**Background**

Machine builders and site distributors fit outlets for 32 A single-phase equipment to the fronts of outdoor cabinets. They need a panel mounted industrial socket whose mouth points downward, so that the cable hangs freely and rain runs off. We are a small maker of moulded industrial plugs and sockets.

**Goals**

- 230 V, 32 A, 50 Hz, two poles and earth, 6h, marked blue; 50,000 a year at a factory cost of €6 or less.
- IP67 from the front, with either the cover or a plug locked.
- The cover opens at least 100°, falls shut unaided, and locks by hand without tools.
- A fitter can replace the socket from the front with hand tools.

**Constraints**

- Plugs to IEC 60309-2: shroud 57.3 mm outside, 49.7 mm inside, 45 mm deep, with a key 6 mm wide; mouth 65 mm over bore and keyway. Pins 6, 6 and 8 mm on a 25 mm circle. The plug's locking ring, 92 to 95 mm across, hooks two lugs behind a pair of ramps about 82 mm over all.
- Earth makes at least 3 mm before the live poles. Plugging and unplugging take 150 N at most.
- Contacts rise 50 K at most. Insulation withstands a 4 kV impulse; no finger reaches live metal.
- Wires 2.5 to 10 mm².
- Vertical panel, M4 fixings at 70 × 70 mm; the opening may be cut to suit. Mouth at least 15° downward.
- At most 60 mm behind the panel without wires, and 75 mm in front with the cover shut. Sockets stand side by side at 110 mm centres.
- Mass 300 g or less.
- The open cover takes 50 N at its edge, and its lock a strong hand.
- Outdoors, −25 to +40 °C.
- Our moulds can have side slides, but no cores that move inward. Assembly is by hand in simple fixtures.

# The design

**What the brief comes down to**

Three loads size the socket: 150 N along the pins in both directions, 50 N at the edge of the open cover, and a strong hand on the lock, taken as 5 N m if it turns. Two seals are needed, at the mouth and at the panel. Positions below run from the middle of the mouth, Z outward and Y toward the hinge.

**Where the panel cuts the barrel**

1. *Tilt.* The barrel points 20° down, 5° more than asked. A steeper barrel would need a longer oval opening between the fixing holes.

2. *Flange part way along the barrel.* The flange crosses the axis 30 mm behind the mouth. That leaves about 45 mm behind the panel and 63 mm in front. A flange at the mouth would put about 73 mm behind the panel, against 60 allowed. One level with the barrel's floor would put about 80 mm in front, against 75.

3. *One housing.* Barrel, flange, ramps and hinge ears are one PA6 V0 moulding, so no joint needs sealing between mouth and panel. The bore tapers from 59.1 to 58.1 mm, which still passes the 57.3 mm shroud.

**Getting 32 A from wire to pin**

4. *Turned sleeves.* Each contact is one piece of C360 brass from 12 mm bar, with the wire terminal at one end and four fingers at the other. A rolled sheet sleeve would use less brass, but would need a joint to a separate terminal in the current path. Two parallel slits make the four fingers in one clamping, which serves the cost.
   - The smallest finger section of a live sleeve, under the spring groove, is about 17 mm²: 32 / 17 = 1.9 A/mm².
   - The live bore is 5.8 mm for a 6 mm pin, the earth bore 7.6 for 8. A flat stainless ring helps the fingers to press.
   - At an estimated 15 N a live finger and 21 N an earth finger, a dry plug pulls out with (8 × 15 + 4 × 21) × 0.45 ≈ 92 N.

5. *Earth first.* The earth sleeve starts 11.5 mm behind the mouth and the live ones 21 mm. With pins that end level, earth leads by 9.5 mm.

6. *Terminals.* The wire bore is 4.5 mm, with two M4 set screws. It lies 1.5 mm off centre, which gives the screws 5.25 mm of thread instead of 3.75.

**Holding the contacts apart**

7. *Two carriers.* The sleeves are trapped between a front and a rear carrier, with 0.4 mm of end play, and need no fastening of their own. The carriers clamp the housing's 3 mm floor with two 2.9 × 16 screws.
   - Plugging pushes the sleeves onto the rear carrier, so each screw takes about 150 / 2 = 75 N.
   - On unplugging, the live sleeves' shoulders meet the ends of the front carrier's tubes, and the earth sleeve's mouth meets a step in its tube.

8. *Tubes, not a block.* A solid insert 46.6 mm across and as long would weigh about 90 g before its bores, and would cool slowly in the mould. A disc on three tubes and thin fins insulates each pole and saves most of that resin.

9. *Out of reach.* Live metal starts 19 mm behind the insert's face, behind 7.8 mm guide holes. At the back, a 2 mm key reaches the terminal screws through slots 3.2 mm wide at the narrow end. The 4 mm screws cannot fall out through them.

**Closing and locking the mouth**

10. *The plug's ramps lock the cover too.* A latch would be an extra mechanism pulling at one side. A thread cannot start on a cover that swings in. A ring with two lugs uses the ramps that the plug needs anyway.
    - The ramps rise 1.5 mm at 1.7°. Since tan 1.7° is 0.03, well below the friction of polyamide on itself, they do not unwind.
    - The lugs end on a level land after 120° of turn.

11. *The ring sets the squeeze.* The lid presses a 3 mm closed-cell EPDM sponge onto a 1 mm wide bead round the mouth and keyway. Locked, the gap is 2 mm, so the sponge gives by a third. The lid's hinge holes are slots that let it rise 0.7 mm, so the pin does not decide the seal.

12. *No hole through the lid.* A cap welded into a hub on the lid's outside keeps the ring on. The weld is about 2π × 22 × 1.5 = 207 mm². Only the cap needs blue resin.

13. *The arm.* The lid hangs on a channel-shaped arm in the narrow room between barrel and ring. With 50 N at the edge, 93 mm from the pin, and heels that stop about 13.5 mm from it, the heels carry 50 × 93 / 13.5 ≈ 345 N together. Stress in the arm is estimated at 77 MPa, too much for moist unfilled PA6, so the lid is PA6-GF30 V0.

14. *The return spring.* A torsion spring of 1 mm wire gives an estimated 39 N mm shut and 95 N mm open. The shut lid hangs almost straight below its pin, so its weight alone would hardly hold it on the gasket.

**Sealing to the panel**

15. The same sponge lies in a 2 mm recess behind the flange. The flange's rim and four posts meet the panel, so the fitter cannot crush it. One sheet thickness for both gaskets serves the cost.

**Making 50,000 a year**

- *Housing:* injection moulded along the barrel. Side slides form the ramps, and another the room between the ears. The core forms the front, so no parting line crosses the sealing bead.
- *Carriers, lid, cap:* injection moulded with draft. The front carrier needs three slides and the lid two side pins.
- *Bayonet ring:* its lugs are undercut, and we have no inward-moving cores. They are moulded as the feet of two hollow pillars, and a keyseat cutter then opens a 4 mm track above each.
- *Sleeves:* turned, slit, drilled and tapped.
- *Springs and spring rings:* formed from stainless steel, the lid spring from 1 mm wire and the rings from 3 mm wide strip.
- *Gaskets and label:* die cut, self-adhesive.
- *Hinge pin:* cold headed, with a knurl under the head.
- *Bought:* six M4 × 8 set screws and two 2.9 × 16 tapping screws.

**Putting it together**

1. Put the front carrier into the housing, earth at the keyway.
2. Fit spring rings and terminal screws to the sleeves, and load them from behind.
3. Add the rear carrier and drive the two screws from the front.
4. Put gasket and ring on the lid, weld in the cap and stick on the label.
5. Hold spring and lid between the ears in a fixture, and press in the pin.
6. Stick on the flange gasket.

**Check against the brief**

| Target | Verdict |
|---|---|
| Plug fit, ramps 82 mm | met by size: 81.6 mm over the ramps; gauge to be tried |
| Earth lead 3 mm | met: 9.1 mm at worst with level pins, after 0.4 mm of end play |
| Plug force 150 N | to be tested; about 92 N estimated for pulling out |
| Rise 50 K | to be tested; 1.9 A/mm² in the live fingers |
| 4 kV; finger safety | to be tested |
| Wires 2.5 to 10 mm² | to be tested; 4.5 mm bore |
| IP67, outdoors at −25 to +40 °C | to be tested, with the weathering of the polyamide in sunlight |
| Mouth 15° down | met: 20° |
| M4 at 70 × 70 mm | met: 4.5 mm holes at 70 × 70 mm |
| 60 mm behind, 75 in front | met: about 45 and 63 |
| 110 mm centres | met: the turning ring sweeps 98.5 mm |
| 300 g | met: 265 g |
| Cover opens 100° | met: 120° |
| Cover shuts unaided | open: a ring more than about 10° off its stop blocks it, which calls for a detent; then to be tested; the spring is weakest when shut |
| Locks by hand | to be tested; 120° of turn, no tool |
| 50 N on the cover, a strong hand on the lock | to be tested |
| Replaced from the front | met: four panel screws, then a 2 mm key |
| 6h, blue marking | met: earth at the keyway, blue cap |
| €6 | not costed; served by slit bar sleeves, shared ramps, one sponge sheet and cored mouldings |

Trade-offs that I accept, except the first, which stays open:

- The ring has no detent. The user must turn it back to its stop before shutting the lid, and only friction holds it locked. More than about 10° off the stop, its lugs land on the ramps and the lid cannot fall shut, so lid and ring must get a detent at both ends of the turn before release.
- The spring shuts the lid but does not seal it.
- The ring needs a cutting step after moulding.
- The panel seal also relies on the fitter's sealing washers, and the screw heads, washers included, may stand only about 6 mm high under the shut ring.

design.py (build123d, millimetres) builds the pieces and their assembly, and ends with product, the parts list, where each made piece names the folder of its shop programs. Its other words: bodies: what moves as one, the first standing still; joins: how the copies of a body hold; joints: a tree, each at 0 in the pose drawn; after: joints that move first; holds_by: the pair that keeps a setting, or hand, or load; flexible: thin and springy; stops: copies that meet at the end of a range; springs: their two ends; order: each copy with the way it comes from, and how far; show: about six seconds of the product at work; stands: false if it is held, hung or bolted down; mounted: what a wall, door or bench holds; in_place: wound, tied or threaded where it sits; posed: set so for the photo, and falls to its stop; yearly: how many are made in a year; spec: the ratings, loads, sizes and flows of such a product; tools: tool points with their payload.

FILE: design.py
"""Angled panel socket, IEC 60309-2, 32 A, 2P+E, 6h, IP67."""
from collections import namedtuple
from math import cos, radians, sin, sqrt, tan

from build123d import *

# Mouldings are modelled with the lid shut: origin in the middle of the mouth, Z out of it, Y toward the hinge.

WALL, THIN_WALL, DRAFT, PLAY, ROUND, BLEND, EDGE = 2.5, 1.6, 0.6, 0.2, 1.5, 0.8, 0.3
STACK_PLAY = 0.4  # where the tolerances of three mouldings add up
SLOPE = tan(radians(DRAFT))

# Mating face, IEC 60309-2, 32 A, 3 poles: shroud 57.3 / 49.7 x 45, pins 6 and 8
BORE_R, INSERT_R, CONTACT_R = 29.55, 23.3, 12.5
FACE_Z, PLUG_FORCE = -2, 150
FLOOR_Z, FLOOR_T = -48.6, 3
KEY_W, KEY_REACH = 7.5, 35.5
Pole = namedtuple("Pole", "angle pin guide_d funnel_z guide_z mouth_z grip_d clip_t")
NEUTRAL = Pole(30, 6, 7.8, -7, -8, -21, 5.8, 0.4)
LINE = NEUTRAL._replace(angle=150)
EARTH = Pole(270, 8, 8.8, -2.5, -4, -11.5, 7.6, 0.5)
POLES = (NEUTRAL, LINE, EARTH)

# Housing
TILT, FLANGE_Z = 20, -30
FLANGE_W, FLANGE_T, FLANGE_CORNER, FLANGE_EDGE = 84, 7.2, 6, 1.2
FIX_PITCH, FIX_D, FIX_LAND = 70, 4.5, 7  # for the fitter's M4 cheese-head screws (ISO 7048, heads 7 across) with sealing washers
FIX_NECK, FIX_FLARE = 0.5, 0.95  # the holes widen behind a round neck to draw along the barrel
STOP_PITCH, STOP_D = 55, 4.5  # posts that meet the panel beside each screw
SEAT_LIP, SEAT_LAND, SEAT_Y = 1.2, 4.2, -0.2  # the lip centres the flange gasket and the land presses it
SEAT_W = FLANGE_W - 2 * SEAT_LIP
LIP_W, LIP_H, BARREL_WALL, REAR_WALL = 1.7, 1.1, 3.1, 2.1
REBATE_W, REBATE_H = 0.7, 0.4
BACK_Z = FLOOR_Z - FLOOR_T
LEDGE_R, COLLAR_R, LEDGE_Z, LEDGE_T, LEDGE_DRAFT = 40.8, 34.3, -3, 3, 1
RAMP_Y, RAMP_T, RAMP_ANGLE, NOSE_T, NOSE_ANGLE = 24.3, 1.5, 1.7, 0.6, 20
LEDGE_ENDS = (-9.2, -14)  # x
PLAQUE_Z, PLAQUE_SIZE, PLAQUE_DEPTH = -15.5, (27, 14), 0.3

# Hinge
HINGE_Y, HINGE_Z, HINGE_FLOAT, PIN_D, PIN_L, PIN_GRIP = 47, -19, 0.6, 4, 33, 0.05
PIN_HEAD_D, PIN_HEAD_H, KNURL_L = 6.5, 1.2, 3.5
EAR_IN, EAR_OUT, EAR_R, EAR_SLOPE = 12.5, 16.5, 4.5, 30
LID_POSE, LID_OPEN = 81, 120
HAND_FORCE, HAND_TORQUE = 50, 5  # N on the open lid, N m on the ring
ARM_X, ARM_IN_R, ARM_OUT_R, CHEEK_T, NECK_R, NOTCH_R = 12.3, 34.8, 41.6, 4.6, 4, 3
ELBOW, BELLY, NOTCH, KNUCKLE, SHOULDER = (31, -11), (38.5, -18.6), (41.7, -19.8), (43.5, -24), (51.5, -12.5)  # Y, Z round the arm
HEEL_ROOT, HEEL_R, HEEL_T, HEEL_STOP_Y, HEEL_STOP_T = 11.6, 15, 3.2, 34.8, 3.6
SPRING_SEAT_Y = 37.7
SPRING_WIRE, SPRING_R, SPRING_TURNS, SPRING_PITCH = 1, 4.1, 13, 1.04
SPRING_DROOP, SPRING_PRELOAD = 15, 85
SPRING_WRAP = 360 * SPRING_TURNS - 2 * SPRING_DROOP + LID_POSE
SPRING_LEG = (HINGE_Y - SPRING_SEAT_Y - (SPRING_R + SPRING_WIRE / 2) * cos(radians(SPRING_DROOP))) / sin(radians(SPRING_DROOP))
SPRING_TIP = Vector(SPRING_PITCH * SPRING_WRAP / 720, -SPRING_R, -SPRING_LEG).rotate(Axis.X, -SPRING_DROOP)

# Lid, gaskets and cap
GASKET_T, SQUEEZE, GASKET_IN_R, GASKET_W = 3, 1, 26.5, 3.4  # both gaskets are sponge, squeezed by a third
PAD_W, PAD_HOLE = SEAT_W - PLAY, 3.5  # the holes close round the screws
CUTOUT_W, CUTOUT_H, CUTOUT_Y, CUTOUT_KEY_W, CUTOUT_KEY_Y = 63.5, 67.5, 2.5, 12.5, -31.6  # in gasket and panel alike
LID_T, ROOT_T, ROOT_X, LID_RIM, HUB_R, THRUST_R, THRUST_Z = 2, 4.5, 20, 5.8, 24, 30.5, 7
LID_Z = GASKET_T - SQUEEZE
LID_TOP, ARM_TOP, ARM_FOOT = LID_Z + LID_T, LID_Z + ROOT_T, HINGE_Z - HEEL_R
ARM_LEAN = (ARM_TOP - ARM_FOOT) * SLOPE
WELD_R, WELD_L, WELD_BITE, SPIGOT_L = HUB_R - LID_T, 1.5, 0.2, 3.5  # ultrasonic shear joint of cap and hub
CAP_R, CAP_FLAT_R, CAP_Z, CAP_EDGE_Z, CAP_TOP, CAP_WALL = 27.8, 17.5, 9.7, 11.7, 12.8, 2.8
LABEL_W, LABEL_H, LABEL_T, LABEL_CORNER = 28, 20, 0.1, 0.5

# Bayonet ring
RING_R, RING_IN_R, RING_MOUTH_R, BAND_R = 44.7, 42.2, 43.2, 46
RING_TOP, RING_EDGE_Z, STEP_Z, BAND_Z, SCALLOP_Z, RING_FOOT = 10.5, 7.7, -4.2, -5.8, -8, -11.2
GRIPS, RIB_W, RIB_CORNER, SCALLOP_DEPTH = 8, 4.5, 1.2, 0.8
WING_W, WING_R, WING_TOP, WING_CORNER = 4.6, 49.2, 12.8, 3.5
LUG_R, LUG_T, LUG_W, LUG_ANGLE, LOCK_TURN = 36, 4.7, 14, 60, 120  # the lid's arm stops a lug at each end of the turn
LUG_WALL, LUG_CORNER, TRACK_R, TRACK_W = 1.8, 1, 41.6, 4  # the ledges run in a track over the lugs
LUG_Z = LEDGE_Z - LEDGE_T

# Carriers
DISC_T, FIN_T, FIN_DROP, FUNNEL_D, NOTCH_W, NOTCH_WEB = 3, 2, 0.6, 13.3, 8.2, 1
FOOT_R, SPINE_W, SPINE_H, SPINE_ANGLE, SPINE_BORE = 23.7, 22, 14.5, 66, 8.4
NOTCHES = ((121, 19.6), (-44, 18.6))  # angle, radius of the round end's centre
SCREW_R, SCREW_D, SCREW_L, PILOT_D, BOSS_D = 20.5, 2.9, 16, 2.3, 6.4
TUBE_BORE, TUBE_OUT, TUBE_END_Z = 4, 7.2, -54.8  # diameters over the pin's
REAR_R, REAR_Z, REAR_DRAFT = 23.4, -77.3, 3
FLUTE_W, FLUTE_ANGLE = 3.8, 134
ENTRY_D, CHANNEL_W, CHANNEL_R, SLOT_W = 6, 4.8, 21.4, 3.2  # the slots pass a 2 mm hexagon key, but no screw or finger

# Contact sleeves
TAIL_Z, PIN_ROOM_Z = REAR_Z + REAR_WALL, -48
TERMINAL_D, TERMINAL_L, TERMINAL_FLAT = 12, 20, 0.7
WIRE_D, WIRE_DEPTH, WIRE_X = 4.5, 16, -1.5  # IEC 60309-1 pillar terminal for 2.5 to 10 mm2
CLAMPS, CLAMP_D, CLAMP_PITCH, CLAMP_L, CLAMP_TIP_R, CLAMP_KEY, CLAMP_LIFT = (4.3, 12.7), 4, 0.7, 8, 2.5, 2, 2
FINGER_WALL, GRIP_L, RELIEF, RELIEF_RUN, LEAD_IN = 1.2, 6, 0.1, 2, 0.6
SLIT_W, SLIT_Z, SLIT_SPREAD = 0.8, -45, 0.7  # the slits lie SLIT_SPREAD pin diameters apart
BORE_STOCK, BORE_SHORT, DRILL_POINT, JIG_POINT = 0.1, 0.5, 140, 118
GROOVE_AT, GROOVE_W, GROOVE_DEPTH = 4, 3.2, 0.3
CLIP_W, CLIP_ARC, CLIP_PRELOAD = 3, 320, 17

FLANGE = Plane(Pos(0, 0, FLANGE_Z) * Rot(-TILT, 0, 0))
SEAT = FLANGE.offset(GASKET_T - SQUEEZE - FLANGE_T)
HINGE = Pos(0, HINGE_Y, HINGE_Z)
PIN_HEAD = HINGE * Pos(EAR_OUT, 0, 0) * Rot(0, 90, 0)
UP = (Align.CENTER, Align.CENTER, Align.MIN)
DOWN = (Align.CENTER, Align.CENTER, Align.MAX)


def polar(radius, angle, z=0):
    return Rot(0, 0, angle) * Pos(radius, 0, z)


def post(place, d, root_z, tip_z, mode=Mode.ADD):
    """A drafted post or cored hole, d across at its tip."""
    height = abs(tip_z - root_z)
    with Locations(place * Pos(0, 0, root_z) * Rot(180 if tip_z < root_z else 0, 0, 0)):
        Cone(d / 2 + height * SLOPE, d / 2, height, align=UP, mode=mode)


def mouth_outline(wall, z):
    """Bore and keyway at height z, grown by wall."""
    wall += z * SLOPE
    centre = KEY_REACH - KEY_W / 2
    with BuildSketch(Plane.XY.offset(z)) as outline:
        with Locations(Rot(0, 0, -90)):
            Circle(BORE_R + wall)
        with Locations((0, -centre / 2)):
            SlotCenterToCenter(centre, KEY_W + 2 * wall, rotation=90)
    return outline.sketch


def well(wall=0, end_z=FLOOR_Z):
    """The room for the plug's shroud and key, grown by wall."""
    with BuildPart() as room:
        loft([mouth_outline(wall, 0), mouth_outline(wall, end_z)], ruled=True)
    return room.part


def ledge_back(r):
    return LUG_Z + (r - LUG_R) * tan(radians(LEDGE_DRAFT))


def ledge(end_x):
    """A bayonet ledge: a bevelled nose where the lug enters, then a self-locking ramp, then level."""
    root = BORE_R + LIP_W
    with BuildPart() as part:
        with BuildSketch(Plane.XZ.rotated((0, 0, 180))):
            Polygon((root, ledge_back(root)), (LEDGE_R, ledge_back(LEDGE_R)), (LEDGE_R, LEDGE_Z), (root, LEDGE_Z), align=None)
        revolve(axis=Axis.Z)
        with BuildSketch():
            Polygon((end_x, -RING_R), (RING_R, -RING_R), (RING_R, RAMP_Y), (end_x, RAMP_Y), align=None)
        extrude(amount=RING_FOOT, mode=Mode.INTERSECT)
        for thickness, angle in ((RAMP_T, RAMP_ANGLE), (NOSE_T, NOSE_ANGLE)):
            split(bisect_by=Plane(Pos(root, RAMP_Y, LEDGE_Z - thickness) * Rot(angle, -DRAFT, 0)))
    return part.part


def flange():
    crown = FLANGE_W / 2 * SLOPE  # draft for the side slides
    with BuildPart() as part:
        for x, grow in ((-FLANGE_W / 2, 0), (0, crown), (FLANGE_W / 2, 0)):
            with BuildSketch(Plane.YZ.offset(x)), Locations((0, -FLANGE_T)):
                Rectangle(FLANGE_W + 2 * grow, FLANGE_T + grow, align=(Align.CENTER, Align.MIN))
        loft(ruled=True)
        fillet([e for e in part.edges().filter_by(Axis.Z) if abs(e.center().X) > 1], FLANGE_CORNER)
        fillet([e for e in part.edges() if e.center().Z > -1 and e.center().length > 1], FLANGE_EDGE)
    return FLANGE * part.part


def flange_hollow():
    """The gasket's seat and the coring behind the flange, drawn along the barrel."""
    depth = GASKET_T - SQUEEZE
    with BuildPart() as part:
        for back in (0, GASKET_T):
            lean = back * tan(radians(TILT))
            with BuildSketch(SEAT.offset(-back)), Locations((0, SEAT_Y + lean / 2)):
                RectangleRounded(SEAT_W, SEAT_W + lean, FLANGE_CORNER - SEAT_LIP)
        loft(ruled=True)
        with BuildSketch(SEAT):
            with Locations((0, SEAT_Y)):
                Rectangle(SEAT_W - 2 * SEAT_LAND, SEAT_W - 2 * SEAT_LAND)
            with Locations((0, FIX_FLARE)), GridLocations(FIX_PITCH + 2 * FIX_LAND, FIX_PITCH + 2 * FIX_LAND, 2, 2):
                RectangleRounded(4 * FIX_LAND, 4 * FIX_LAND, FIX_LAND, mode=Mode.SUBTRACT)
        extrude(amount=FLANGE_T - WALL - depth, dir=(0, 0, 1))
    return part.part


def fixing_hole():
    with BuildPart() as hole:
        with BuildSketch(Plane.XY.offset(-FIX_NECK)):
            Circle(FIX_D / 2)
        with BuildSketch(Plane.XY.offset(GASKET_T - SQUEEZE - FLANGE_T - PLAY)), Locations((0, FIX_FLARE)):
            Ellipse(FIX_D / 2 + PLAY, FIX_D / 2 + FIX_FLARE)
        loft(ruled=True)
        Cylinder(FIX_D / 2, 2 * FIX_NECK)
    return hole.part


def ear():
    """A hinge ear with its sunk panel, a full boss round the pin, and at its foot the block that stops the lid's heel."""
    corner = HINGE_Y + EAR_R * tan(radians(45 + EAR_SLOPE / 2)), HINGE_Z + EAR_R
    tail = corner[0] + (BACK_Z - corner[1]) * tan(radians(EAR_SLOPE)), BACK_Z
    with BuildPart() as part:
        with BuildSketch(Plane.YZ.offset(EAR_IN - 1)) as side:
            Polygon(corner, (INSERT_R, corner[1]), (INSERT_R, BACK_Z), tail, align=None)
            fillet(side.vertices().sort_by(Axis.X)[-1], EAR_R)
        extrude(amount=EAR_OUT - EAR_IN + 1, taper=DRAFT)
        split(bisect_by=Plane((EAR_IN, HINGE_Y, 0), z_dir=(1, -SLOPE, 0)))
        with BuildSketch(Plane.YZ.offset(EAR_IN + WALL)):
            add(side.sketch_local)
            offset(amount=-WALL)
            with Locations((HINGE_Y, HINGE_Z)):
                Circle(EAR_R, mode=Mode.SUBTRACT)
        extrude(amount=WALL, mode=Mode.SUBTRACT)
        with BuildSketch(Plane.ZX.offset(BORE_R - 1)), Locations((HINGE_Z, ARM_X - CHEEK_T)):
            Rectangle(HEEL_STOP_T, CHEEK_T + 2, align=Align.MIN)
        extrude(amount=HEEL_STOP_Y - BORE_R + 1, taper=DRAFT)
        split(bisect_by=FLANGE.offset(-1))
    return part.part


def make_housing():
    with BuildPart() as housing:
        add(flange())
        with BuildPart() as barrel:
            with Locations((0, 0, -LIP_H)):
                Cylinder(BORE_R + BARREL_WALL, -FLOOR_Z, rotation=(0, 0, -90), align=DOWN)
            split(bisect_by=FLANGE.offset(-1))
            with Locations(FLANGE):
                Cylinder(LEDGE_R - WALL, WALL, align=DOWN)
            fillet(barrel.edges().filter_by(GeomType.ELLIPSE), FLANGE_EDGE)
        add(flange_hollow(), mode=Mode.SUBTRACT)
        with BuildSketch(FLANGE.offset(-FLANGE_T)), Locations((0, 2 * FIX_FLARE)), GridLocations(STOP_PITCH, STOP_PITCH, 2, 2):
            Circle(STOP_D / 2)
        extrude(amount=FLANGE_T - 1, dir=(0, 0, 1))
        add(well(REAR_WALL, BACK_Z).split(FLANGE.offset(-1), Keep.BOTTOM))
        with BuildPart():
            with BuildSketch(Plane.XY.offset(-LIP_H)), Locations((0, -KEY_REACH / 2)):
                SlotOverall(KEY_REACH + 2 * BARREL_WALL, KEY_W + 2 * BARREL_WALL, rotation=90)
            extrude(amount=FLOOR_Z)
            split(bisect_by=FLANGE.offset(-1))
        # Sealing lip, collar and bayonet ledges
        extrude(mouth_outline(LIP_W, 0), amount=-LIP_H)
        with Locations((0, 0, LEDGE_Z)):
            Cylinder(COLLAR_R, RAMP_T - PLAY, align=DOWN)
        add(ledge(LEDGE_ENDS[0]))
        add(ledge(-LEDGE_ENDS[1]), rotation=(0, 0, 180))
        add(right := ear())
        mirror(right, Plane.YZ)
        # Seat of the spring's leg
        with BuildSketch(Plane.ZX.offset(INSERT_R)), Locations((HINGE_Z + SPRING_TIP.Z + WALL / 2, 0)):
            Rectangle(WALL, 2 * EAR_IN + WALL)
        extrude(amount=SPRING_SEAT_Y - INSERT_R, taper=DRAFT)
        # Sunk marking panel on the barrel's side
        with BuildPart(mode=Mode.SUBTRACT):
            with BuildSketch(Plane.YZ), Locations((0, PLAQUE_Z)):
                RectangleRounded(*PLAQUE_SIZE, ROUND)
            extrude(amount=LEDGE_R)
            Cylinder(BORE_R + BARREL_WALL - PLAQUE_DEPTH, -FLOOR_Z, rotation=(0, 0, 90), align=DOWN, mode=Mode.SUBTRACT)
        add(well(), mode=Mode.SUBTRACT)
        extrude(mouth_outline(REBATE_W, 0), amount=-REBATE_H, mode=Mode.SUBTRACT)
        # The floor's holes key the carriers, earth at the keyway
        with BuildSketch(Plane.XY.offset(FLOOR_Z)):
            for pole in POLES:
                with Locations(polar(CONTACT_R, pole.angle)):
                    Circle((pole.pin + TUBE_OUT + PLAY) / 2 + PLAY)
            with Locations([polar(SCREW_R, angle) for angle, _ in NOTCHES]):
                Circle(SCREW_D / 2 + PLAY)
        extrude(amount=-FLOOR_T, mode=Mode.SUBTRACT)
        hole = fixing_hole()
        with Locations(FLANGE), GridLocations(FIX_PITCH, FIX_PITCH, 2, 2):
            add(hole, mode=Mode.SUBTRACT)
        with Locations(HINGE):
            Cylinder((PIN_D - PIN_GRIP) / 2, 2 * EAR_OUT, rotation=(0, 90, 0), mode=Mode.SUBTRACT)
        with Locations(PIN_HEAD):
            Cone(PIN_D / 2 - EDGE, PIN_D / 2 + EDGE, 2 * EDGE, align=DOWN, mode=Mode.SUBTRACT)
    return housing.part


def make_front_carrier():
    """A notched face disc on three tubes and a cross of fins."""
    disc_z, foot_z = FACE_Z - DISC_T, FLOOR_Z + WALL
    with BuildPart() as carrier:
        with BuildSketch(Plane.XZ) as disc:
            Polygon((0, disc_z - 2 * PLAY), (INSERT_R, disc_z), (INSERT_R, FACE_Z), (0, FACE_Z), align=None)
            chamfer(disc.vertices().group_by(Axis.X)[-1].sort_by(Axis.Y)[-1], EDGE)
        revolve(axis=Axis.Z)
        with BuildSketch(Plane.XY.offset(FACE_Z)):
            with Locations([polar(radius + NOTCH_W / 2, angle) for angle, radius in NOTCHES]):
                SlotCenterToCenter(NOTCH_W, NOTCH_W)
            with Locations(polar(CONTACT_R, LINE.angle)):
                Circle(FUNNEL_D / 2 + NOTCH_WEB + PLAY, mode=Mode.SUBTRACT)
        extrude(amount=-2 * DISC_T, mode=Mode.SUBTRACT)
        # Foot plate, and the hollow spine that ties the tubes
        with BuildSketch(Plane.XZ):
            Polygon((0, FLOOR_Z), (FOOT_R, FLOOR_Z), (FOOT_R, foot_z), (SCREW_R - SCREW_D, foot_z), (0, foot_z + 2 * PLAY), align=None)
        revolve(axis=Axis.Z)
        with BuildSketch(Plane.XY.offset(foot_z)):
            Trapezoid(SPINE_W, SPINE_H, SPINE_ANGLE, rotation=180)
            with Locations([Pos(0, -FIN_DROP * (k % 2)) * Rot(0, 0, 90 * k) for k in range(4)]):
                Trapezoid(FIN_T + 2 * INSERT_R * SLOPE, INSERT_R - PLAY, 90 - DRAFT, align=(Align.CENTER, Align.MIN))
        extrude(amount=disc_z + 1 - foot_z)
        for pole in POLES:
            place, step_z = polar(CONTACT_R, pole.angle), pole.mouth_z + STACK_PLAY
            post(place, pole.pin + TUBE_OUT, disc_z + 1, TUBE_END_Z)
            post(place, FUNNEL_D + 2 * NOTCH_WEB, FACE_Z, pole.guide_z - 1)
            post(place, pole.pin + TUBE_BORE, TUBE_END_Z, step_z, Mode.SUBTRACT)
            with BuildSketch(place * Rot(90, 0, 0)):
                Polygon((0, step_z), (pole.guide_d / 2 - (pole.guide_z - step_z) * SLOPE, step_z), (pole.guide_d / 2, pole.guide_z),
                        (FUNNEL_D / 2 - PLAY, pole.funnel_z), (FUNNEL_D / 2, FACE_Z), (0, FACE_Z), align=None)
            revolve(axis=Axis(place), mode=Mode.SUBTRACT)
        post(Pos(0, FIN_DROP), SPINE_BORE, FLOOR_Z, disc_z, Mode.SUBTRACT)
        with Locations([polar(SCREW_R, angle, FLOOR_Z) for angle, _ in NOTCHES]):
            Cylinder(SCREW_D / 2 + PLAY, WALL, align=UP, mode=Mode.SUBTRACT)
    return carrier.part


def rear_cone(wall=0):
    """The rear carrier's outside, less wall."""
    with BuildPart() as part:
        with BuildSketch(Plane.XZ) as section:
            front_r = REAR_R + (BACK_Z - REAR_Z) * tan(radians(REAR_DRAFT))
            Polygon((0, REAR_Z + wall), (REAR_R - wall, REAR_Z + wall), (front_r - wall, BACK_Z), (0, BACK_Z), align=None)
            fillet(section.vertices().sort_by_distance((REAR_R, REAR_Z, 0))[0], BLEND)
        revolve(axis=Axis.Z)
    return part.part


def terminal_room(pole):
    """A pocket keyed to the terminal's flat, a covered channel for its screws and a slot for the key."""
    r = (TERMINAL_D + PLAY) / 2
    with BuildPart() as room:
        for z in (TAIL_Z, BACK_Z):
            grow = (z - TAIL_Z) * SLOPE
            with BuildSketch(polar(CONTACT_R, pole.angle, z)):
                Circle(r + grow)
                with Locations((0, -TERMINAL_FLAT)):
                    Rectangle(REAR_R, 2 * (r + grow), mode=Mode.INTERSECT)
                for reach, width in ((CHANNEL_R - CONTACT_R, CHANNEL_W), (REAR_R, SLOT_W)):
                    Rectangle(reach + grow, width + 2 * grow, align=(Align.MIN, Align.CENTER))
        loft(ruled=True)
    return room.part


def make_rear_carrier():
    """A cup that shrouds the terminals, with a wire entry for each pole."""
    with BuildPart() as carrier:
        add(rear_cone())
        with BuildPart(mode=Mode.SUBTRACT):
            add(rear_cone(REAR_WALL))
            for pole in POLES:
                post(polar(CONTACT_R, pole.angle), pole.pin + TUBE_OUT + 2 * THIN_WALL, REAR_Z, BACK_Z, Mode.SUBTRACT)
                with BuildSketch(polar(REAR_R, pole.angle, REAR_Z)):
                    Rectangle(REAR_R, pole.pin + 2 * WALL)
                extrude(amount=BACK_Z - REAR_Z, taper=DRAFT, mode=Mode.SUBTRACT)
            for angle, _ in NOTCHES:
                with BuildSketch(polar(SCREW_R + BOSS_D / 2, angle, REAR_Z)):
                    SlotCenterToCenter(BOSS_D, BOSS_D)
                extrude(amount=BACK_Z - REAR_Z, taper=DRAFT, mode=Mode.SUBTRACT)
            # Joins the upper boss fully to the line terminal's wall
            with BuildSketch(polar(REAR_R, LINE.angle, REAR_Z)), Locations((0, -BOSS_D)):
                Rectangle(2.5 * BOSS_D, BOSS_D)
            extrude(amount=BACK_Z - REAR_Z, taper=DRAFT, mode=Mode.SUBTRACT)
        # A flute cores out that joint from outside
        with BuildSketch(polar(REAR_R + 1, FLUTE_ANGLE, REAR_Z)):
            SlotCenterToCenter(FLUTE_W, FLUTE_W)
        extrude(amount=BACK_Z - REAR_Z - REAR_WALL, taper=DRAFT, mode=Mode.SUBTRACT)
        for pole in POLES:
            place = polar(CONTACT_R, pole.angle)
            post(place, pole.pin + TUBE_OUT + 2 * STACK_PLAY, BACK_Z, TUBE_END_Z - STACK_PLAY, Mode.SUBTRACT)
            add(terminal_room(pole), mode=Mode.SUBTRACT)
            with Locations(place * Pos(WIRE_X, 0, REAR_Z)):
                Cone(ENTRY_D / 2 + LEAD_IN, ENTRY_D / 2, WALL, align=UP, mode=Mode.SUBTRACT)
        for angle, _ in NOTCHES:
            pilot_z = FLOOR_Z + WALL - SCREW_L - 1
            post(polar(SCREW_R, angle), PILOT_D - PLAY / 2, BACK_Z, pilot_z, Mode.SUBTRACT)
            post(polar(SCREW_R, angle), SCREW_D, REAR_Z, pilot_z - THIN_WALL, Mode.SUBTRACT)
    return carrier.part


def drill_tip(d, point=DRILL_POINT):
    return d / 2 / tan(radians(point / 2))


def make_sleeve(pole):
    """Wire end at z = 0, screws on +X. The four fingers close to under the pin, and the bore is relieved behind them."""
    top, r, grip_r, bottom = pole.mouth_z - TAIL_Z, pole.pin / 2, pole.grip_d / 2, PIN_ROOM_Z - TAIL_Z
    bar_r, out, drill_r = TERMINAL_D / 2, r + FINGER_WALL, grip_r - BORE_STOCK
    with BuildPart() as sleeve:
        with BuildSketch(Plane.XZ):
            Polygon((0, 0), (bar_r, 0), (bar_r, TERMINAL_L), (out, TERMINAL_L), (out, top - EDGE), (out - EDGE, top),
                    (grip_r + LEAD_IN, top), (grip_r, top - LEAD_IN), (grip_r, top - GRIP_L), (r + RELIEF, top - GRIP_L - RELIEF_RUN),
                    (r + RELIEF, bottom + BORE_SHORT), (drill_r, bottom + BORE_SHORT), (drill_r, bottom), (0, bottom - drill_tip(2 * drill_r)), align=None)
            with Locations((out, top - GROOVE_AT)):
                Rectangle(2 * GROOVE_DEPTH, GROOVE_W, mode=Mode.SUBTRACT)
        revolve(axis=Axis.Z)
        with Locations((0, 0, top)), GridLocations(0, SLIT_SPREAD * pole.pin, 1, 2):
            Box(2 * bar_r, SLIT_W, pole.mouth_z - SLIT_Z, align=DOWN, mode=Mode.SUBTRACT)
        with Locations((0, bar_r)):
            Box(2 * bar_r, 2 * TERMINAL_FLAT, TERMINAL_L, align=UP, mode=Mode.SUBTRACT)
        # The wire bore lies off centre, which leaves the screws a longer thread
        with BuildSketch(Plane.XZ), Locations((WIRE_X, 0)):
            Polygon((0, 0), (WIRE_D / 2 + LEAD_IN, 0), (WIRE_D / 2, LEAD_IN), (WIRE_D / 2, WIRE_DEPTH),
                    (0, WIRE_DEPTH + drill_tip(WIRE_D, JIG_POINT)), align=None)
        revolve(axis=Axis(Pos(WIRE_X, 0)), mode=Mode.SUBTRACT)
        with Locations([Pos(WIRE_X, 0, z) * Rot(0, 90, 0) for z in CLAMPS]):
            Cylinder(CLAMP_D / 2, 2 * bar_r, align=UP, mode=Mode.SUBTRACT)
    return sleeve.part


def clip_radius(pole):
    return pole.pin / 2 + FINGER_WALL - GROOVE_DEPTH + pole.clip_t / 2


def make_spring_ring(pole):
    with BuildPart() as clip:
        with BuildSketch(Plane.XZ), Locations((clip_radius(pole), 0)):
            Rectangle(pole.clip_t, CLIP_W)
        revolve(axis=Axis.Z, revolution_arc=CLIP_ARC)
    return clip.part


def heel_point(down, back):
    """(Y, Z) on the shut lid of what lies so far below and behind the pin when the lid is at its stop."""
    return Vector(HINGE_Y, HINGE_Z) + Vector(-down, -back).rotate(Axis.Z, LID_OPEN)


def arm_side():
    """The lid's arm from the side. A plug's ring lifts it by the slope under the elbow and ends in the notch before the knuckle."""
    with BuildSketch(Plane.YZ) as side:
        Polygon((ELBOW[0], THRUST_Z), ELBOW, BELLY, NOTCH, KNUCKLE, heel_point(HEEL_ROOT, 0), heel_point(HEEL_R, 0),
                tip := heel_point(HEEL_R, HEEL_T), tip + Vector(0, WALL), SHOULDER, (HINGE_Y, THRUST_Z), align=None)
        for corner in (BELLY, NOTCH, KNUCKLE):
            fillet(side.vertices().sort_by_distance(Vector(corner))[0], NOTCH_R)
    return side.sketch


def hinge_slot():
    """The lid's bore is a slot: the lid lies flat on the slack gasket, and the ring and not the pin sets the squeeze."""
    with BuildSketch(Plane.YZ) as slot, Locations((HINGE_Y, HINGE_Z + (PLAY - HINGE_FLOAT) / 2)):
        SlotCenterToCenter(HINGE_FLOAT + PLAY, PIN_D + PLAY, rotation=90)
    return slot.sketch


def arm_blank(half_width=ARM_X):
    """The arm's outline, curved to the room between barrel and ring."""
    far, neck = HINGE_Y + HEEL_R, (ARM_OUT_R + PLAY, SHOULDER[1])
    with BuildPart() as part:
        with BuildSketch(Plane.XZ) as section:
            Polygon((ARM_IN_R, ARM_TOP), (ARM_IN_R + ARM_LEAN, ARM_FOOT), (far, ARM_FOOT), (far, SHOULDER[1]), neck,
                    (ARM_OUT_R, RING_EDGE_Z - WALL - STACK_PLAY), (LUG_R + 1, ARM_TOP), align=None)
            fillet(section.vertices().sort_by_distance(Vector(neck))[0], NECK_R)
        revolve(axis=Axis.Z)
        extrude(arm_side(), amount=half_width, both=True, mode=Mode.INTERSECT)
    return part.part


def arm():
    """A channel whose cheeks run on to knuckles and heels."""
    with BuildPart() as part:
        add(arm_blank())
        with BuildSketch(Plane.XZ):
            Polygon((ARM_LEAN - ARM_X, ARM_FOOT), (ARM_X - ARM_LEAN, ARM_FOOT), (ARM_X, ARM_TOP), (-ARM_X, ARM_TOP), align=None)
        extrude(amount=-2 * HINGE_Y, mode=Mode.INTERSECT)
        # The spring lies between the cheeks, and its leg on the web
        with BuildSketch(Plane.XY.offset(ARM_FOOT)), Locations((0, SPRING_SEAT_Y - (HEEL_R - SPRING_TIP.Z) * SLOPE)):
            RectangleRounded(2 * (ARM_X - CHEEK_T), HINGE_Y, BLEND, align=(Align.CENTER, Align.MIN))
        extrude(amount=ARM_TOP - ARM_FOOT, taper=DRAFT, mode=Mode.SUBTRACT)
        extrude(hinge_slot(), amount=ARM_X, both=True, mode=Mode.SUBTRACT)
    return part.part


def make_lid():
    """The sealing disc under the ring, with gasket groove, thrust rib, hub and hinge arm."""
    groove_r, rim_r, key = BORE_R + GASKET_W + BLEND, BORE_R + LID_RIM, Pos(0, KEY_W / 2 - KEY_REACH)
    with BuildPart() as lid:
        with BuildSketch(Plane.XZ) as section:
            Polygon((0, LID_Z), (groove_r, LID_Z), (groove_r, 0), (rim_r - LID_TOP * SLOPE, 0), (rim_r, LID_TOP), (0, LID_TOP), align=None)
            with Locations((THRUST_R, LID_TOP)):
                Trapezoid(THIN_WALL, THRUST_Z - LID_TOP, 88, align=(Align.CENTER, Align.MIN))
            with Locations((WELD_R, LID_TOP)):
                Trapezoid(HUB_R - WELD_R, CAP_Z - LID_TOP, 90 - DRAFT, align=Align.MIN)
            fillet(section.vertices().sort_by_distance((groove_r, LID_Z, 0))[0], BLEND)
        revolve(axis=Axis.Z)
        add(arm())
        # The arm's root fans out to the hub
        with BuildSketch(Plane.XY.offset(LID_TOP)):
            Polygon((ROOT_X, 0), (ARM_X, ARM_OUT_R), (-ARM_X, ARM_OUT_R), (-ROOT_X, 0), align=None)
            Circle(WELD_R + 1, mode=Mode.SUBTRACT)
            Circle(ARM_IN_R + EDGE, mode=Mode.INTERSECT)
        extrude(amount=ROOT_T - LID_T)
        # Rim and groove bulge round the keyway
        with BuildPart():
            post(key, KEY_W + 2 * LID_RIM, LID_TOP, 0)
            Cylinder(groove_r + EDGE, LID_TOP, align=UP, mode=Mode.SUBTRACT)
        post(key, KEY_W + 2 * (GASKET_W + BLEND), 0, LID_Z, Mode.SUBTRACT)
        with BuildSketch(Plane.XZ), Locations((GASKET_IN_R - PLAY, LID_Z)):
            Rectangle(THIN_WALL, WALL, align=Align.MAX)
        revolve(axis=Axis.Z)
    return lid.part


def make_cap():
    """Its spigot centres in the lid's hub, and the step at the spigot's root melts into the hub until the cap sits on it."""
    under_z, step_z, tip_z = CAP_TOP - CAP_WALL, CAP_Z - WELD_L, CAP_Z - SPIGOT_L
    bite_r, pilot_r, in_r = WELD_R + WELD_BITE, WELD_R - PLAY / 4, WELD_R - THIN_WALL
    with BuildPart() as cap:
        with BuildSketch(Plane.XZ) as section:
            with BuildLine():
                TangentArc((CAP_FLAT_R, CAP_TOP), (CAP_R, CAP_EDGE_Z), tangent=(1, 0))
                Polyline((CAP_R, CAP_EDGE_Z), (CAP_R, CAP_Z), (bite_r, CAP_Z), (bite_r, step_z), (pilot_r, step_z - EDGE), (pilot_r, tip_z + EDGE),
                         (pilot_r - EDGE, tip_z), (in_r + PLAY, tip_z), (in_r, under_z), (0, under_z), (0, CAP_TOP), (CAP_FLAT_R, CAP_TOP))
            make_face()
            fillet(section.vertices().group_by(Axis.X)[-1].sort_by(Axis.Y)[-1], 2 * EDGE)
        revolve(axis=Axis.Z)
    return cap.part


def wing():
    with BuildPart() as part:
        with BuildSketch(Plane.XY.offset(SCALLOP_Z)), Locations((WING_R, 0)):
            Rectangle(WING_R - CAP_R - 0.5, WING_W, align=(Align.MAX, Align.CENTER))
        extrude(amount=WING_TOP - SCALLOP_Z + 1, taper=DRAFT)
        split(bisect_by=Plane((WING_R, 0, WING_TOP), z_dir=(WING_TOP - RING_TOP + PLAY, 0, CAP_R - WING_R)))
        fillet(part.edges().sort_by(Axis.Z)[-1], WING_CORNER)
        fillet([e for e in part.edges() if abs(e.center().Y) > 1 and e.center().X > CAP_R + 2 and e.center().Z > BAND_Z], ROUND)
    return part.part


def rib():
    with BuildPart() as part:
        with BuildSketch(Plane.XY.offset(BAND_Z)), Locations((BAND_R, 0)):
            Rectangle(BAND_R - RING_IN_R, RIB_W, align=(Align.MAX, Align.CENTER))
        extrude(amount=RING_EDGE_Z - BAND_Z, taper=DRAFT)
        fillet(part.edges().group_by(Axis.Z)[-1].sort_by(Axis.X)[-1], RIB_CORNER)
    return part.part


def ring_room():
    """The inside of the bayonet ring."""
    with BuildPart() as room:
        with BuildSketch(Plane.XZ) as section:
            Polygon((0, RING_FOOT), (RING_MOUTH_R, RING_FOOT), (RING_IN_R + PLAY, STEP_Z), (RING_IN_R, RING_EDGE_Z - WALL),
                    (LUG_R + 1, THRUST_Z), (0, THRUST_Z), align=None)
            fillet(section.vertices().sort_by_distance((RING_IN_R, RING_EDGE_Z, 0))[0], BLEND)
        revolve(axis=Axis.Z)
    return room.part


def lug_pillar():
    """A channel on the skirt's inside, whose foot is the lug and whose head meets the lid's arm."""
    foot_z = LUG_Z - LUG_T
    with BuildPart() as part:
        with BuildSketch(Pos(0, 0, THRUST_Z) * Rot(180, 0, 0)):
            RectangleRounded(LUG_W, LUG_W, LUG_CORNER, align=(Align.MIN, Align.CENTER))
        extrude(amount=THRUST_Z - foot_z, taper=DRAFT)
        with BuildSketch(Pos(LUG_WALL, 0, foot_z)):
            RectangleRounded(LUG_W, LUG_W - 2 * LUG_WALL, BLEND, align=(Align.MIN, Align.CENTER))
        extrude(amount=THRUST_Z - foot_z, taper=DRAFT, mode=Mode.SUBTRACT)
    return part.part


def ring_moulding():
    """Two hollow pillars for the lugs lie on X; the wings stand LUG_ANGLE clockwise of them."""
    recess_r, recess_z, bore_r = CAP_R + STACK_PLAY, CAP_Z - PLAY / 2 - STACK_PLAY, HUB_R + 1.5 * PLAY
    pillar = lug_pillar()
    with BuildPart() as ring:
        with BuildSketch(Plane.XZ) as section:
            with BuildLine():
                edge = (RING_R - PLAY, RING_EDGE_Z)
                Polyline((recess_r, RING_TOP), (recess_r, recess_z), (bore_r, recess_z), (bore_r, RING_FOOT), (BAND_R - PLAY, RING_FOOT),
                         (BAND_R + PLAY, SCALLOP_Z), (BAND_R + PLAY / 2, BAND_Z), (RING_R, STEP_Z), edge)
                RadiusArc((recess_r, RING_TOP), edge, 150)
            make_face()
            fillet(section.vertices().sort_by_distance((*edge, 0))[0], ROUND)
        revolve(axis=Axis.Z)
        for k in range(GRIPS):
            add(rib() if k % (GRIPS // 2) else wing(), rotation=(0, 0, 360 * k / GRIPS - LUG_ANGLE))
            with BuildSketch(Plane.XZ.rotated((0, 0, 360 * (k - 0.25) / GRIPS - LUG_ANGLE))), Locations((BAND_R - SCALLOP_DEPTH, RING_FOOT)):
                Rectangle(WALL, SCALLOP_Z - RING_FOOT, align=Align.MIN)
            revolve(axis=Axis.Z, revolution_arc=180 / GRIPS, mode=Mode.SUBTRACT)
        with BuildPart(mode=Mode.SUBTRACT):
            add(ring_room())
            with PolarLocations(LUG_R, 2):
                add(pillar, mode=Mode.SUBTRACT)
    return ring.part


def make_ring():
    """The track parts each lug from its pillar and leaves the skirt closed."""
    with BuildPart() as ring:
        add(ring_moulding())
        with Locations((0, 0, LUG_Z)):
            Cylinder(TRACK_R, TRACK_W, align=UP, mode=Mode.SUBTRACT)
    return ring.part


def make_lid_spring():
    """The legs press on housing and arm, and opening the lid winds it tighter."""
    coil, halves = Edge.make_helix(SPRING_PITCH, 2 * SPRING_TIP.X, SPRING_R, center=(0, 0, -SPRING_TIP.X)), 2 * SPRING_TURNS
    first = Line(coil @ 0 - Vector(0, SPRING_LEG), coil @ 0)
    last = Line(coil @ 1, coil @ 1 + Vector(0, SPRING_LEG).rotate(Axis.Z, SPRING_WRAP))
    path = Wire([first.edge(), *(coil.trim(k / halves, (k + 1) / halves) for k in range(halves)), last.edge()])
    with BuildPart() as spring:
        with BuildSketch(Plane(first @ 0, z_dir=first % 0)):
            Circle(SPRING_WIRE / 2)
        sweep(path=path, is_frenet=True, clean=False)
    return spring.part


def make_lid_gasket():
    with BuildPart() as gasket:
        with BuildSketch():
            add(mouth_outline(GASKET_W, 0))
            Circle(GASKET_IN_R, mode=Mode.SUBTRACT)
        extrude(amount=GASKET_T)
    return gasket.part


def make_flange_gasket():
    with BuildPart() as gasket:
        with BuildSketch():
            with Locations((0, SEAT_Y)):
                RectangleRounded(PAD_W, PAD_W, FLANGE_CORNER - SEAT_LIP)
            with Locations((0, CUTOUT_Y)):
                SlotOverall(CUTOUT_H, CUTOUT_W, rotation=90, mode=Mode.SUBTRACT)
            with Locations((0, CUTOUT_KEY_Y / 2)):
                SlotCenterToCenter(-CUTOUT_KEY_Y, CUTOUT_KEY_W, rotation=90, mode=Mode.SUBTRACT)
            with Locations([Pos(0, 2 * FIX_FLARE) * Rot(0, 0, angle) for angle in (45, -45)]):
                SlotCenterToCenter(STOP_PITCH * sqrt(2), STOP_D + 2, mode=Mode.SUBTRACT)
            with GridLocations(FIX_PITCH, FIX_PITCH, 2, 2):
                Circle(PAD_HOLE / 2, mode=Mode.SUBTRACT)
        extrude(amount=GASKET_T)
    return gasket.part


def make_label():
    with BuildPart() as label:
        with BuildSketch():
            RectangleRounded(LABEL_W, LABEL_H, LABEL_CORNER)
        extrude(amount=LABEL_T)
    return label.part


def make_pan_screw(d, length, head_d, head_h, tip_d, tip_l):
    with BuildPart() as screw:
        Cylinder(head_d / 2, head_h, align=UP)
        fillet(screw.edges().sort_by(Axis.Z)[-1], head_h / 2)
        Cylinder(d / 2, length - tip_l, align=DOWN)
        with Locations((0, 0, -length)):
            Cone(tip_d / 2, d / 2, tip_l, align=UP)
        with Locations(Pos(0, 0, head_h), Pos(0, 0, head_h) * Rot(0, 0, 90)):
            Box(d, d / 4, head_h / 2, align=DOWN, mode=Mode.SUBTRACT)
    return screw.part


def dome_height(radius):
    """How far an arc of that radius bulges over the terminal screw's diameter."""
    return radius - sqrt(radius ** 2 - (CLAMP_D / 2) ** 2)


def make_terminal_screw():
    """Headless, top on z = 0. Its rounded end reaches the floor of the wire bore."""
    r = CLAMP_D / 2
    with BuildPart() as screw:
        with BuildSketch(Plane.XZ):
            with BuildLine():
                tip = TangentArc((0, -CLAMP_L), (r, dome_height(CLAMP_TIP_R) - CLAMP_L), tangent=(1, 0))
                Polyline(tip @ 1, (r, 0), (0, 0), tip @ 0)
            make_face()
        revolve(axis=Axis.Z)
        with BuildSketch():
            RegularPolygon(CLAMP_KEY / 2, 6, major_radius=False)
        extrude(amount=-1.5 * CLAMP_KEY, mode=Mode.SUBTRACT)
    return screw.part


def make_hinge_pin():
    """Head on z = 0. A knurl under it, about 4.3 over its crests, bites into the ear; it is modelled plain."""
    with BuildPart() as pin:
        Cylinder(PIN_HEAD_D / 2, PIN_HEAD_H, align=UP)
        Cylinder(PIN_D / 2, PIN_L, align=DOWN)
        ends = pin.edges().filter_by(GeomType.CIRCLE).sort_by(Axis.Z)
        chamfer([ends[0], ends[-1]], EDGE)
    return pin.part


AXIS_HEIGHT = 42.5
SOCKET = Pos(0, 0, AXIS_HEIGHT) * Rot(90, 0, 0)
LID = SOCKET * HINGE * Rot(-LID_POSE, 0, 0) * HINGE.inverse()

PANEL = SOCKET * FLANGE.offset(-FLANGE_T).location
SPRING = SOCKET * HINGE * Rot(-SPRING_DROOP, -90, -90)
SLEEVES = [SOCKET * polar(CONTACT_R, pole.angle, TAIL_Z) for pole in POLES]
CLIPS = [SOCKET * polar(CONTACT_R, pole.angle, pole.mouth_z - GROOVE_AT) * Rot(0, 0, 270 - CLIP_ARC / 2) for pole in POLES]
TERMINALS = [sleeve * Pos(WIRE_X - WIRE_D / 2 + CLAMP_LIFT + CLAMP_L, 0, z) * Rot(0, 90, 0) for sleeve in SLEEVES for z in CLAMPS]

if __name__ == "__main__":
    live_sleeve, live_ring = make_sleeve(LINE), make_spring_ring(LINE)
    terminal_screw = make_terminal_screw()
    carrier_screw = make_pan_screw(SCREW_D, SCREW_L, head_d=5.5, head_h=2.4, tip_d=0.6, tip_l=2.3)
    assembly = Compound(children=[
        SOCKET * make_housing(),  # Housing-1
        SOCKET * SEAT.offset(-GASKET_T).location * make_flange_gasket(),  # Flange gasket-1
        SOCKET * make_front_carrier(),  # Front carrier-1
        SOCKET * make_rear_carrier(),  # Rear carrier-1
        *[SOCKET * polar(SCREW_R, angle, FLOOR_Z + WALL) * carrier_screw for angle, _ in NOTCHES],  # Carrier screw
        *[place * live_sleeve for place in SLEEVES[:2]],  # Live sleeve
        SLEEVES[2] * make_sleeve(EARTH),  # Earth sleeve-1
        *[place * live_ring for place in CLIPS[:2]],  # Live spring ring
        CLIPS[2] * make_spring_ring(EARTH),  # Earth spring ring-1
        *[place * terminal_screw for place in TERMINALS],  # Terminal screw
        LID * make_lid(),  # Lid-1
        LID * Pos(0, 0, -SQUEEZE) * make_lid_gasket(),  # Lid gasket-1
        LID * Rot(0, 0, LUG_ANGLE) * make_ring(),  # Bayonet ring-1
        LID * make_cap(),  # Cap-1
        LID * Pos(0, 0, CAP_TOP) * make_label(),  # Label-1
        SPRING * make_lid_spring(),  # Lid spring-1
        SOCKET * PIN_HEAD * make_hinge_pin(),  # Hinge pin-1
    ])


def way(place):
    return Plane(place).z_dir


FRONT, BACK, OUTWARD = way(SOCKET), -way(SOCKET), way(LID)
SLEEVE_NAMES = ("Live sleeve-1", "Live sleeve-2", "Earth sleeve-1")
CLIP_NAMES = ("Live spring ring-1", "Live spring ring-2", "Earth spring ring-1")
TAPPED = [{"male": False, "d": CLAMP_D, "pitch": CLAMP_PITCH, "from": [TERMINAL_D / 2, 0, z], "to": [WIRE_X + WIRE_D / 2, 0, z]} for z in CLAMPS]
# From where a screw grips the fitter's 6 mm2 wire: out until the bore is clear, in until it is shut
CLAMP_RANGE = [360 * (CLAMP_LIFT - lift) / CLAMP_PITCH for lift in (WIRE_D, dome_height(WIRE_D / 2) - dome_height(CLAMP_TIP_R))]
GREY = "#dedbdc plastic"

product = {
    "name": "Angled panel socket, IEC 60309-2, 32 A 2P+E 6h, IP67",
    "yearly": 50000,
    "pieces": {
        "Housing": {"folder": "housing", "material": "PA6 V0", "finish": GREY},
        "Front carrier": {"folder": "front_carrier", "material": "PA6 V0", "finish": "white plastic"},
        "Rear carrier": {"folder": "rear_carrier", "material": "PA6 V0", "finish": "white plastic"},
        "Lid": {"folder": "lid", "material": "PA6-GF30 V0", "finish": GREY},
        "Bayonet ring": {"folder": "bayonet_ring", "material": "PA6 V0", "finish": GREY},
        "Cap": {"folder": "cap", "material": "PA6 V0", "finish": "#2a5cb8 plastic"},
        "Label": {"folder": "label", "material": "PET", "finish": "white plastic"},
        "Live sleeve": {"folder": "live_sleeve", "material": "brass C360", "finish": "brass", "threads": TAPPED},
        "Earth sleeve": {"folder": "earth_sleeve", "material": "brass C360", "finish": "brass", "threads": TAPPED},
        "Live spring ring": {"folder": "live_spring_ring", "material": "stainless spring steel 301", "finish": "stainless steel", "flexible": True},
        "Earth spring ring": {"folder": "earth_spring_ring", "material": "stainless spring steel 301", "finish": "stainless steel", "flexible": True},
        "Lid spring": {"folder": "lid_spring", "material": "stainless spring steel 301", "finish": "stainless steel"},
        "Lid gasket": {"folder": "lid_gasket", "material": "foam", "finish": "black rubber"},  # closed-cell EPDM sponge
        "Flange gasket": {"folder": "flange_gasket", "material": "foam", "finish": "black rubber"},  # closed-cell EPDM sponge
        "Hinge pin": {"folder": "hinge_pin", "material": "stainless steel 304", "finish": "stainless steel"},
        "Terminal screw": {"bought": "hexagon socket set screw M4x8, oval point", "material": "steel", "finish": "zinc steel",
                           "threads": [{"male": True, "d": CLAMP_D, "pitch": CLAMP_PITCH, "from": [0, 0, 0], "to": [0, 0, -CLAMP_L]}]},
        "Carrier screw": {"bought": "TAPPING 2.9x16", "finish": "zinc steel"},
    },
    "bodies": {"frame": ["Housing-1"], "lid": ["Lid-1", "Lid gasket-1", "Cap-1", "Label-1"], "ring": ["Bayonet ring-1"],
               **{f"terminal {n}": [f"Terminal screw-{n}"] for n, _ in enumerate(TERMINALS, 1)}},
    "joins": [["Hinge pin-1", "Housing-1", "press"],  # held by its knurl
              # Label and gaskets stick by their own adhesive backing
              ["Label-1", "Cap-1", "glue"], ["Lid gasket-1", "Lid-1", "glue"], ["Flange gasket-1", "Housing-1", "glue"],
              ["Cap-1", "Lid-1", "weld"],  # ultrasonic, polyamide 6 on both sides
              *[[clip, sleeve, "snap"] for clip, sleeve in zip(CLIP_NAMES, SLEEVE_NAMES)]],
    "joints": [
        {"name": "lid", "type": "hinge", "on": "frame", "moves": "lid", "at": (SOCKET * HINGE).position, "axis": [-1, 0, 0],
         "range": [-LID_POSE, LID_OPEN - LID_POSE], "posed": True},
        # The ring turns freely while the lid is open, and holds by friction where the gasket presses its lugs on the ledges' level ends
        {"name": "lock", "type": "hinge", "on": "lid", "moves": "ring", "at": LID.position, "axis": -OUTWARD,
         "range": [0, LOCK_TURN], "after": {"lid": -LID_POSE}, "holds_by": ["Bayonet ring-1", "Housing-1"]},
        *[{"name": f"clamp {n}", "type": "screw", "on": "frame", "moves": f"terminal {n}", "at": place.position, "axis": -way(place),
           "pitch": CLAMP_PITCH, "range": CLAMP_RANGE} for n, place in enumerate(TERMINALS, 1)],
    ],
    # The spring lays the lid flat on its gasket, and the ring's turn squeezes it
    "stops": [{"joint": "lid", "at": -LID_POSE, "between": ["Lid gasket-1", "Housing-1"]},
              {"joint": "lid", "at": LID_OPEN - LID_POSE, "between": ["Lid-1", "Housing-1"]},
              *[{"joint": "lock", "at": at, "between": ["Bayonet ring-1", "Lid-1"]} for at in (0, LOCK_TURN)]],
    "springs": [{"copy": "Lid spring-1", "from": ["frame", (SOCKET * HINGE * Pos(SPRING_TIP)).position],
                 "to": ["lid", (LID * HINGE * Rot(0, 180, 0) * Pos(SPRING_TIP)).position]}],
    "order": [
        {"put": ["Housing-1"]},
        # A fixture holds carriers and contacts until the two screws are in
        {"put": ["Front carrier-1"], "from": FRONT, "travel": 60},
        *[step for k in range(len(POLES)) for step in (
            {"group": f"contact {k + 1}", "steps": [
                {"put": [SLEEVE_NAMES[k]]},
                {"put": [CLIP_NAMES[k]], "in_place": "opened"},
                {"put": [f"Terminal screw-{2 * k + n}" for n in (1, 2)], "from": way(TERMINALS[2 * k]), "travel": 10}]},
            {"put": [f"@contact {k + 1}"], "from": BACK, "travel": 50})],
        {"put": ["Rear carrier-1"], "from": BACK, "travel": 30},
        {"put": ["Carrier screw-1", "Carrier screw-2"], "from": FRONT, "travel": 62},
        # A fixture holds the wound-up spring and the cover until the pin is in
        {"put": ["Lid spring-1"], "from": [0, 0, 1], "travel": 20},
        {"group": "cover", "steps": [
            {"put": ["Lid-1"]},
            {"put": ["Lid gasket-1"], "from": -OUTWARD, "travel": 30},
            {"put": ["Bayonet ring-1"], "from": OUTWARD, "travel": 30},
            {"put": ["Cap-1"], "from": OUTWARD, "travel": 12},
            {"put": ["Label-1"], "from": OUTWARD, "travel": 5}]},
        {"put": ["@cover"], "from": OUTWARD, "travel": 30},
        {"put": ["Hinge pin-1"], "from": [1, 0, 0], "travel": 35},
        {"put": ["Flange gasket-1"], "from": BACK, "travel": 65},
    ],
    "show": [{"move": {"lid": -LID_POSE}, "seconds": 1}, {"move": {"lock": LOCK_TURN}, "seconds": 1.5},
             {"move": {"lock": 0}, "seconds": 1.5}, {"move": {"lid": LID_OPEN - LID_POSE}, "seconds": 1.5}, {"move": {"lid": 0}, "seconds": 0.5}],
    "stands": False,
    "mounted": ["Housing-1"],
    "spec": {"mates": [["Front carrier-1", "CEE 32 3 socket"], ["Housing-1", f"holes {FIX_PITCH}", PANEL.position, -way(PANEL)]],
             "swap": {"pull": FRONT, "grip": "Housing-1", "release": "four M4 panel screws", "live": False, "tools": True},
             "loads": [{"on": "Front carrier-1", "newtons": PLUG_FORCE, "way": FRONT}, {"on": "Rear carrier-1", "newtons": PLUG_FORCE, "way": BACK},
                       {"joint": "lid", "newtons": HAND_FORCE}, {"joint": "lock", "newton_metres": HAND_TORQUE}],
             # 10 kA only behind the installation's 32 A fuse; IP67 from the front, with the lid or a plug locked
             "volts": 230, "amps": 32, "hz": 50, "ka": 10, "bil_kv": 4, "watts_lost": 2, "cooling": "AN", "ip": "IP67", "grams": 265},
}
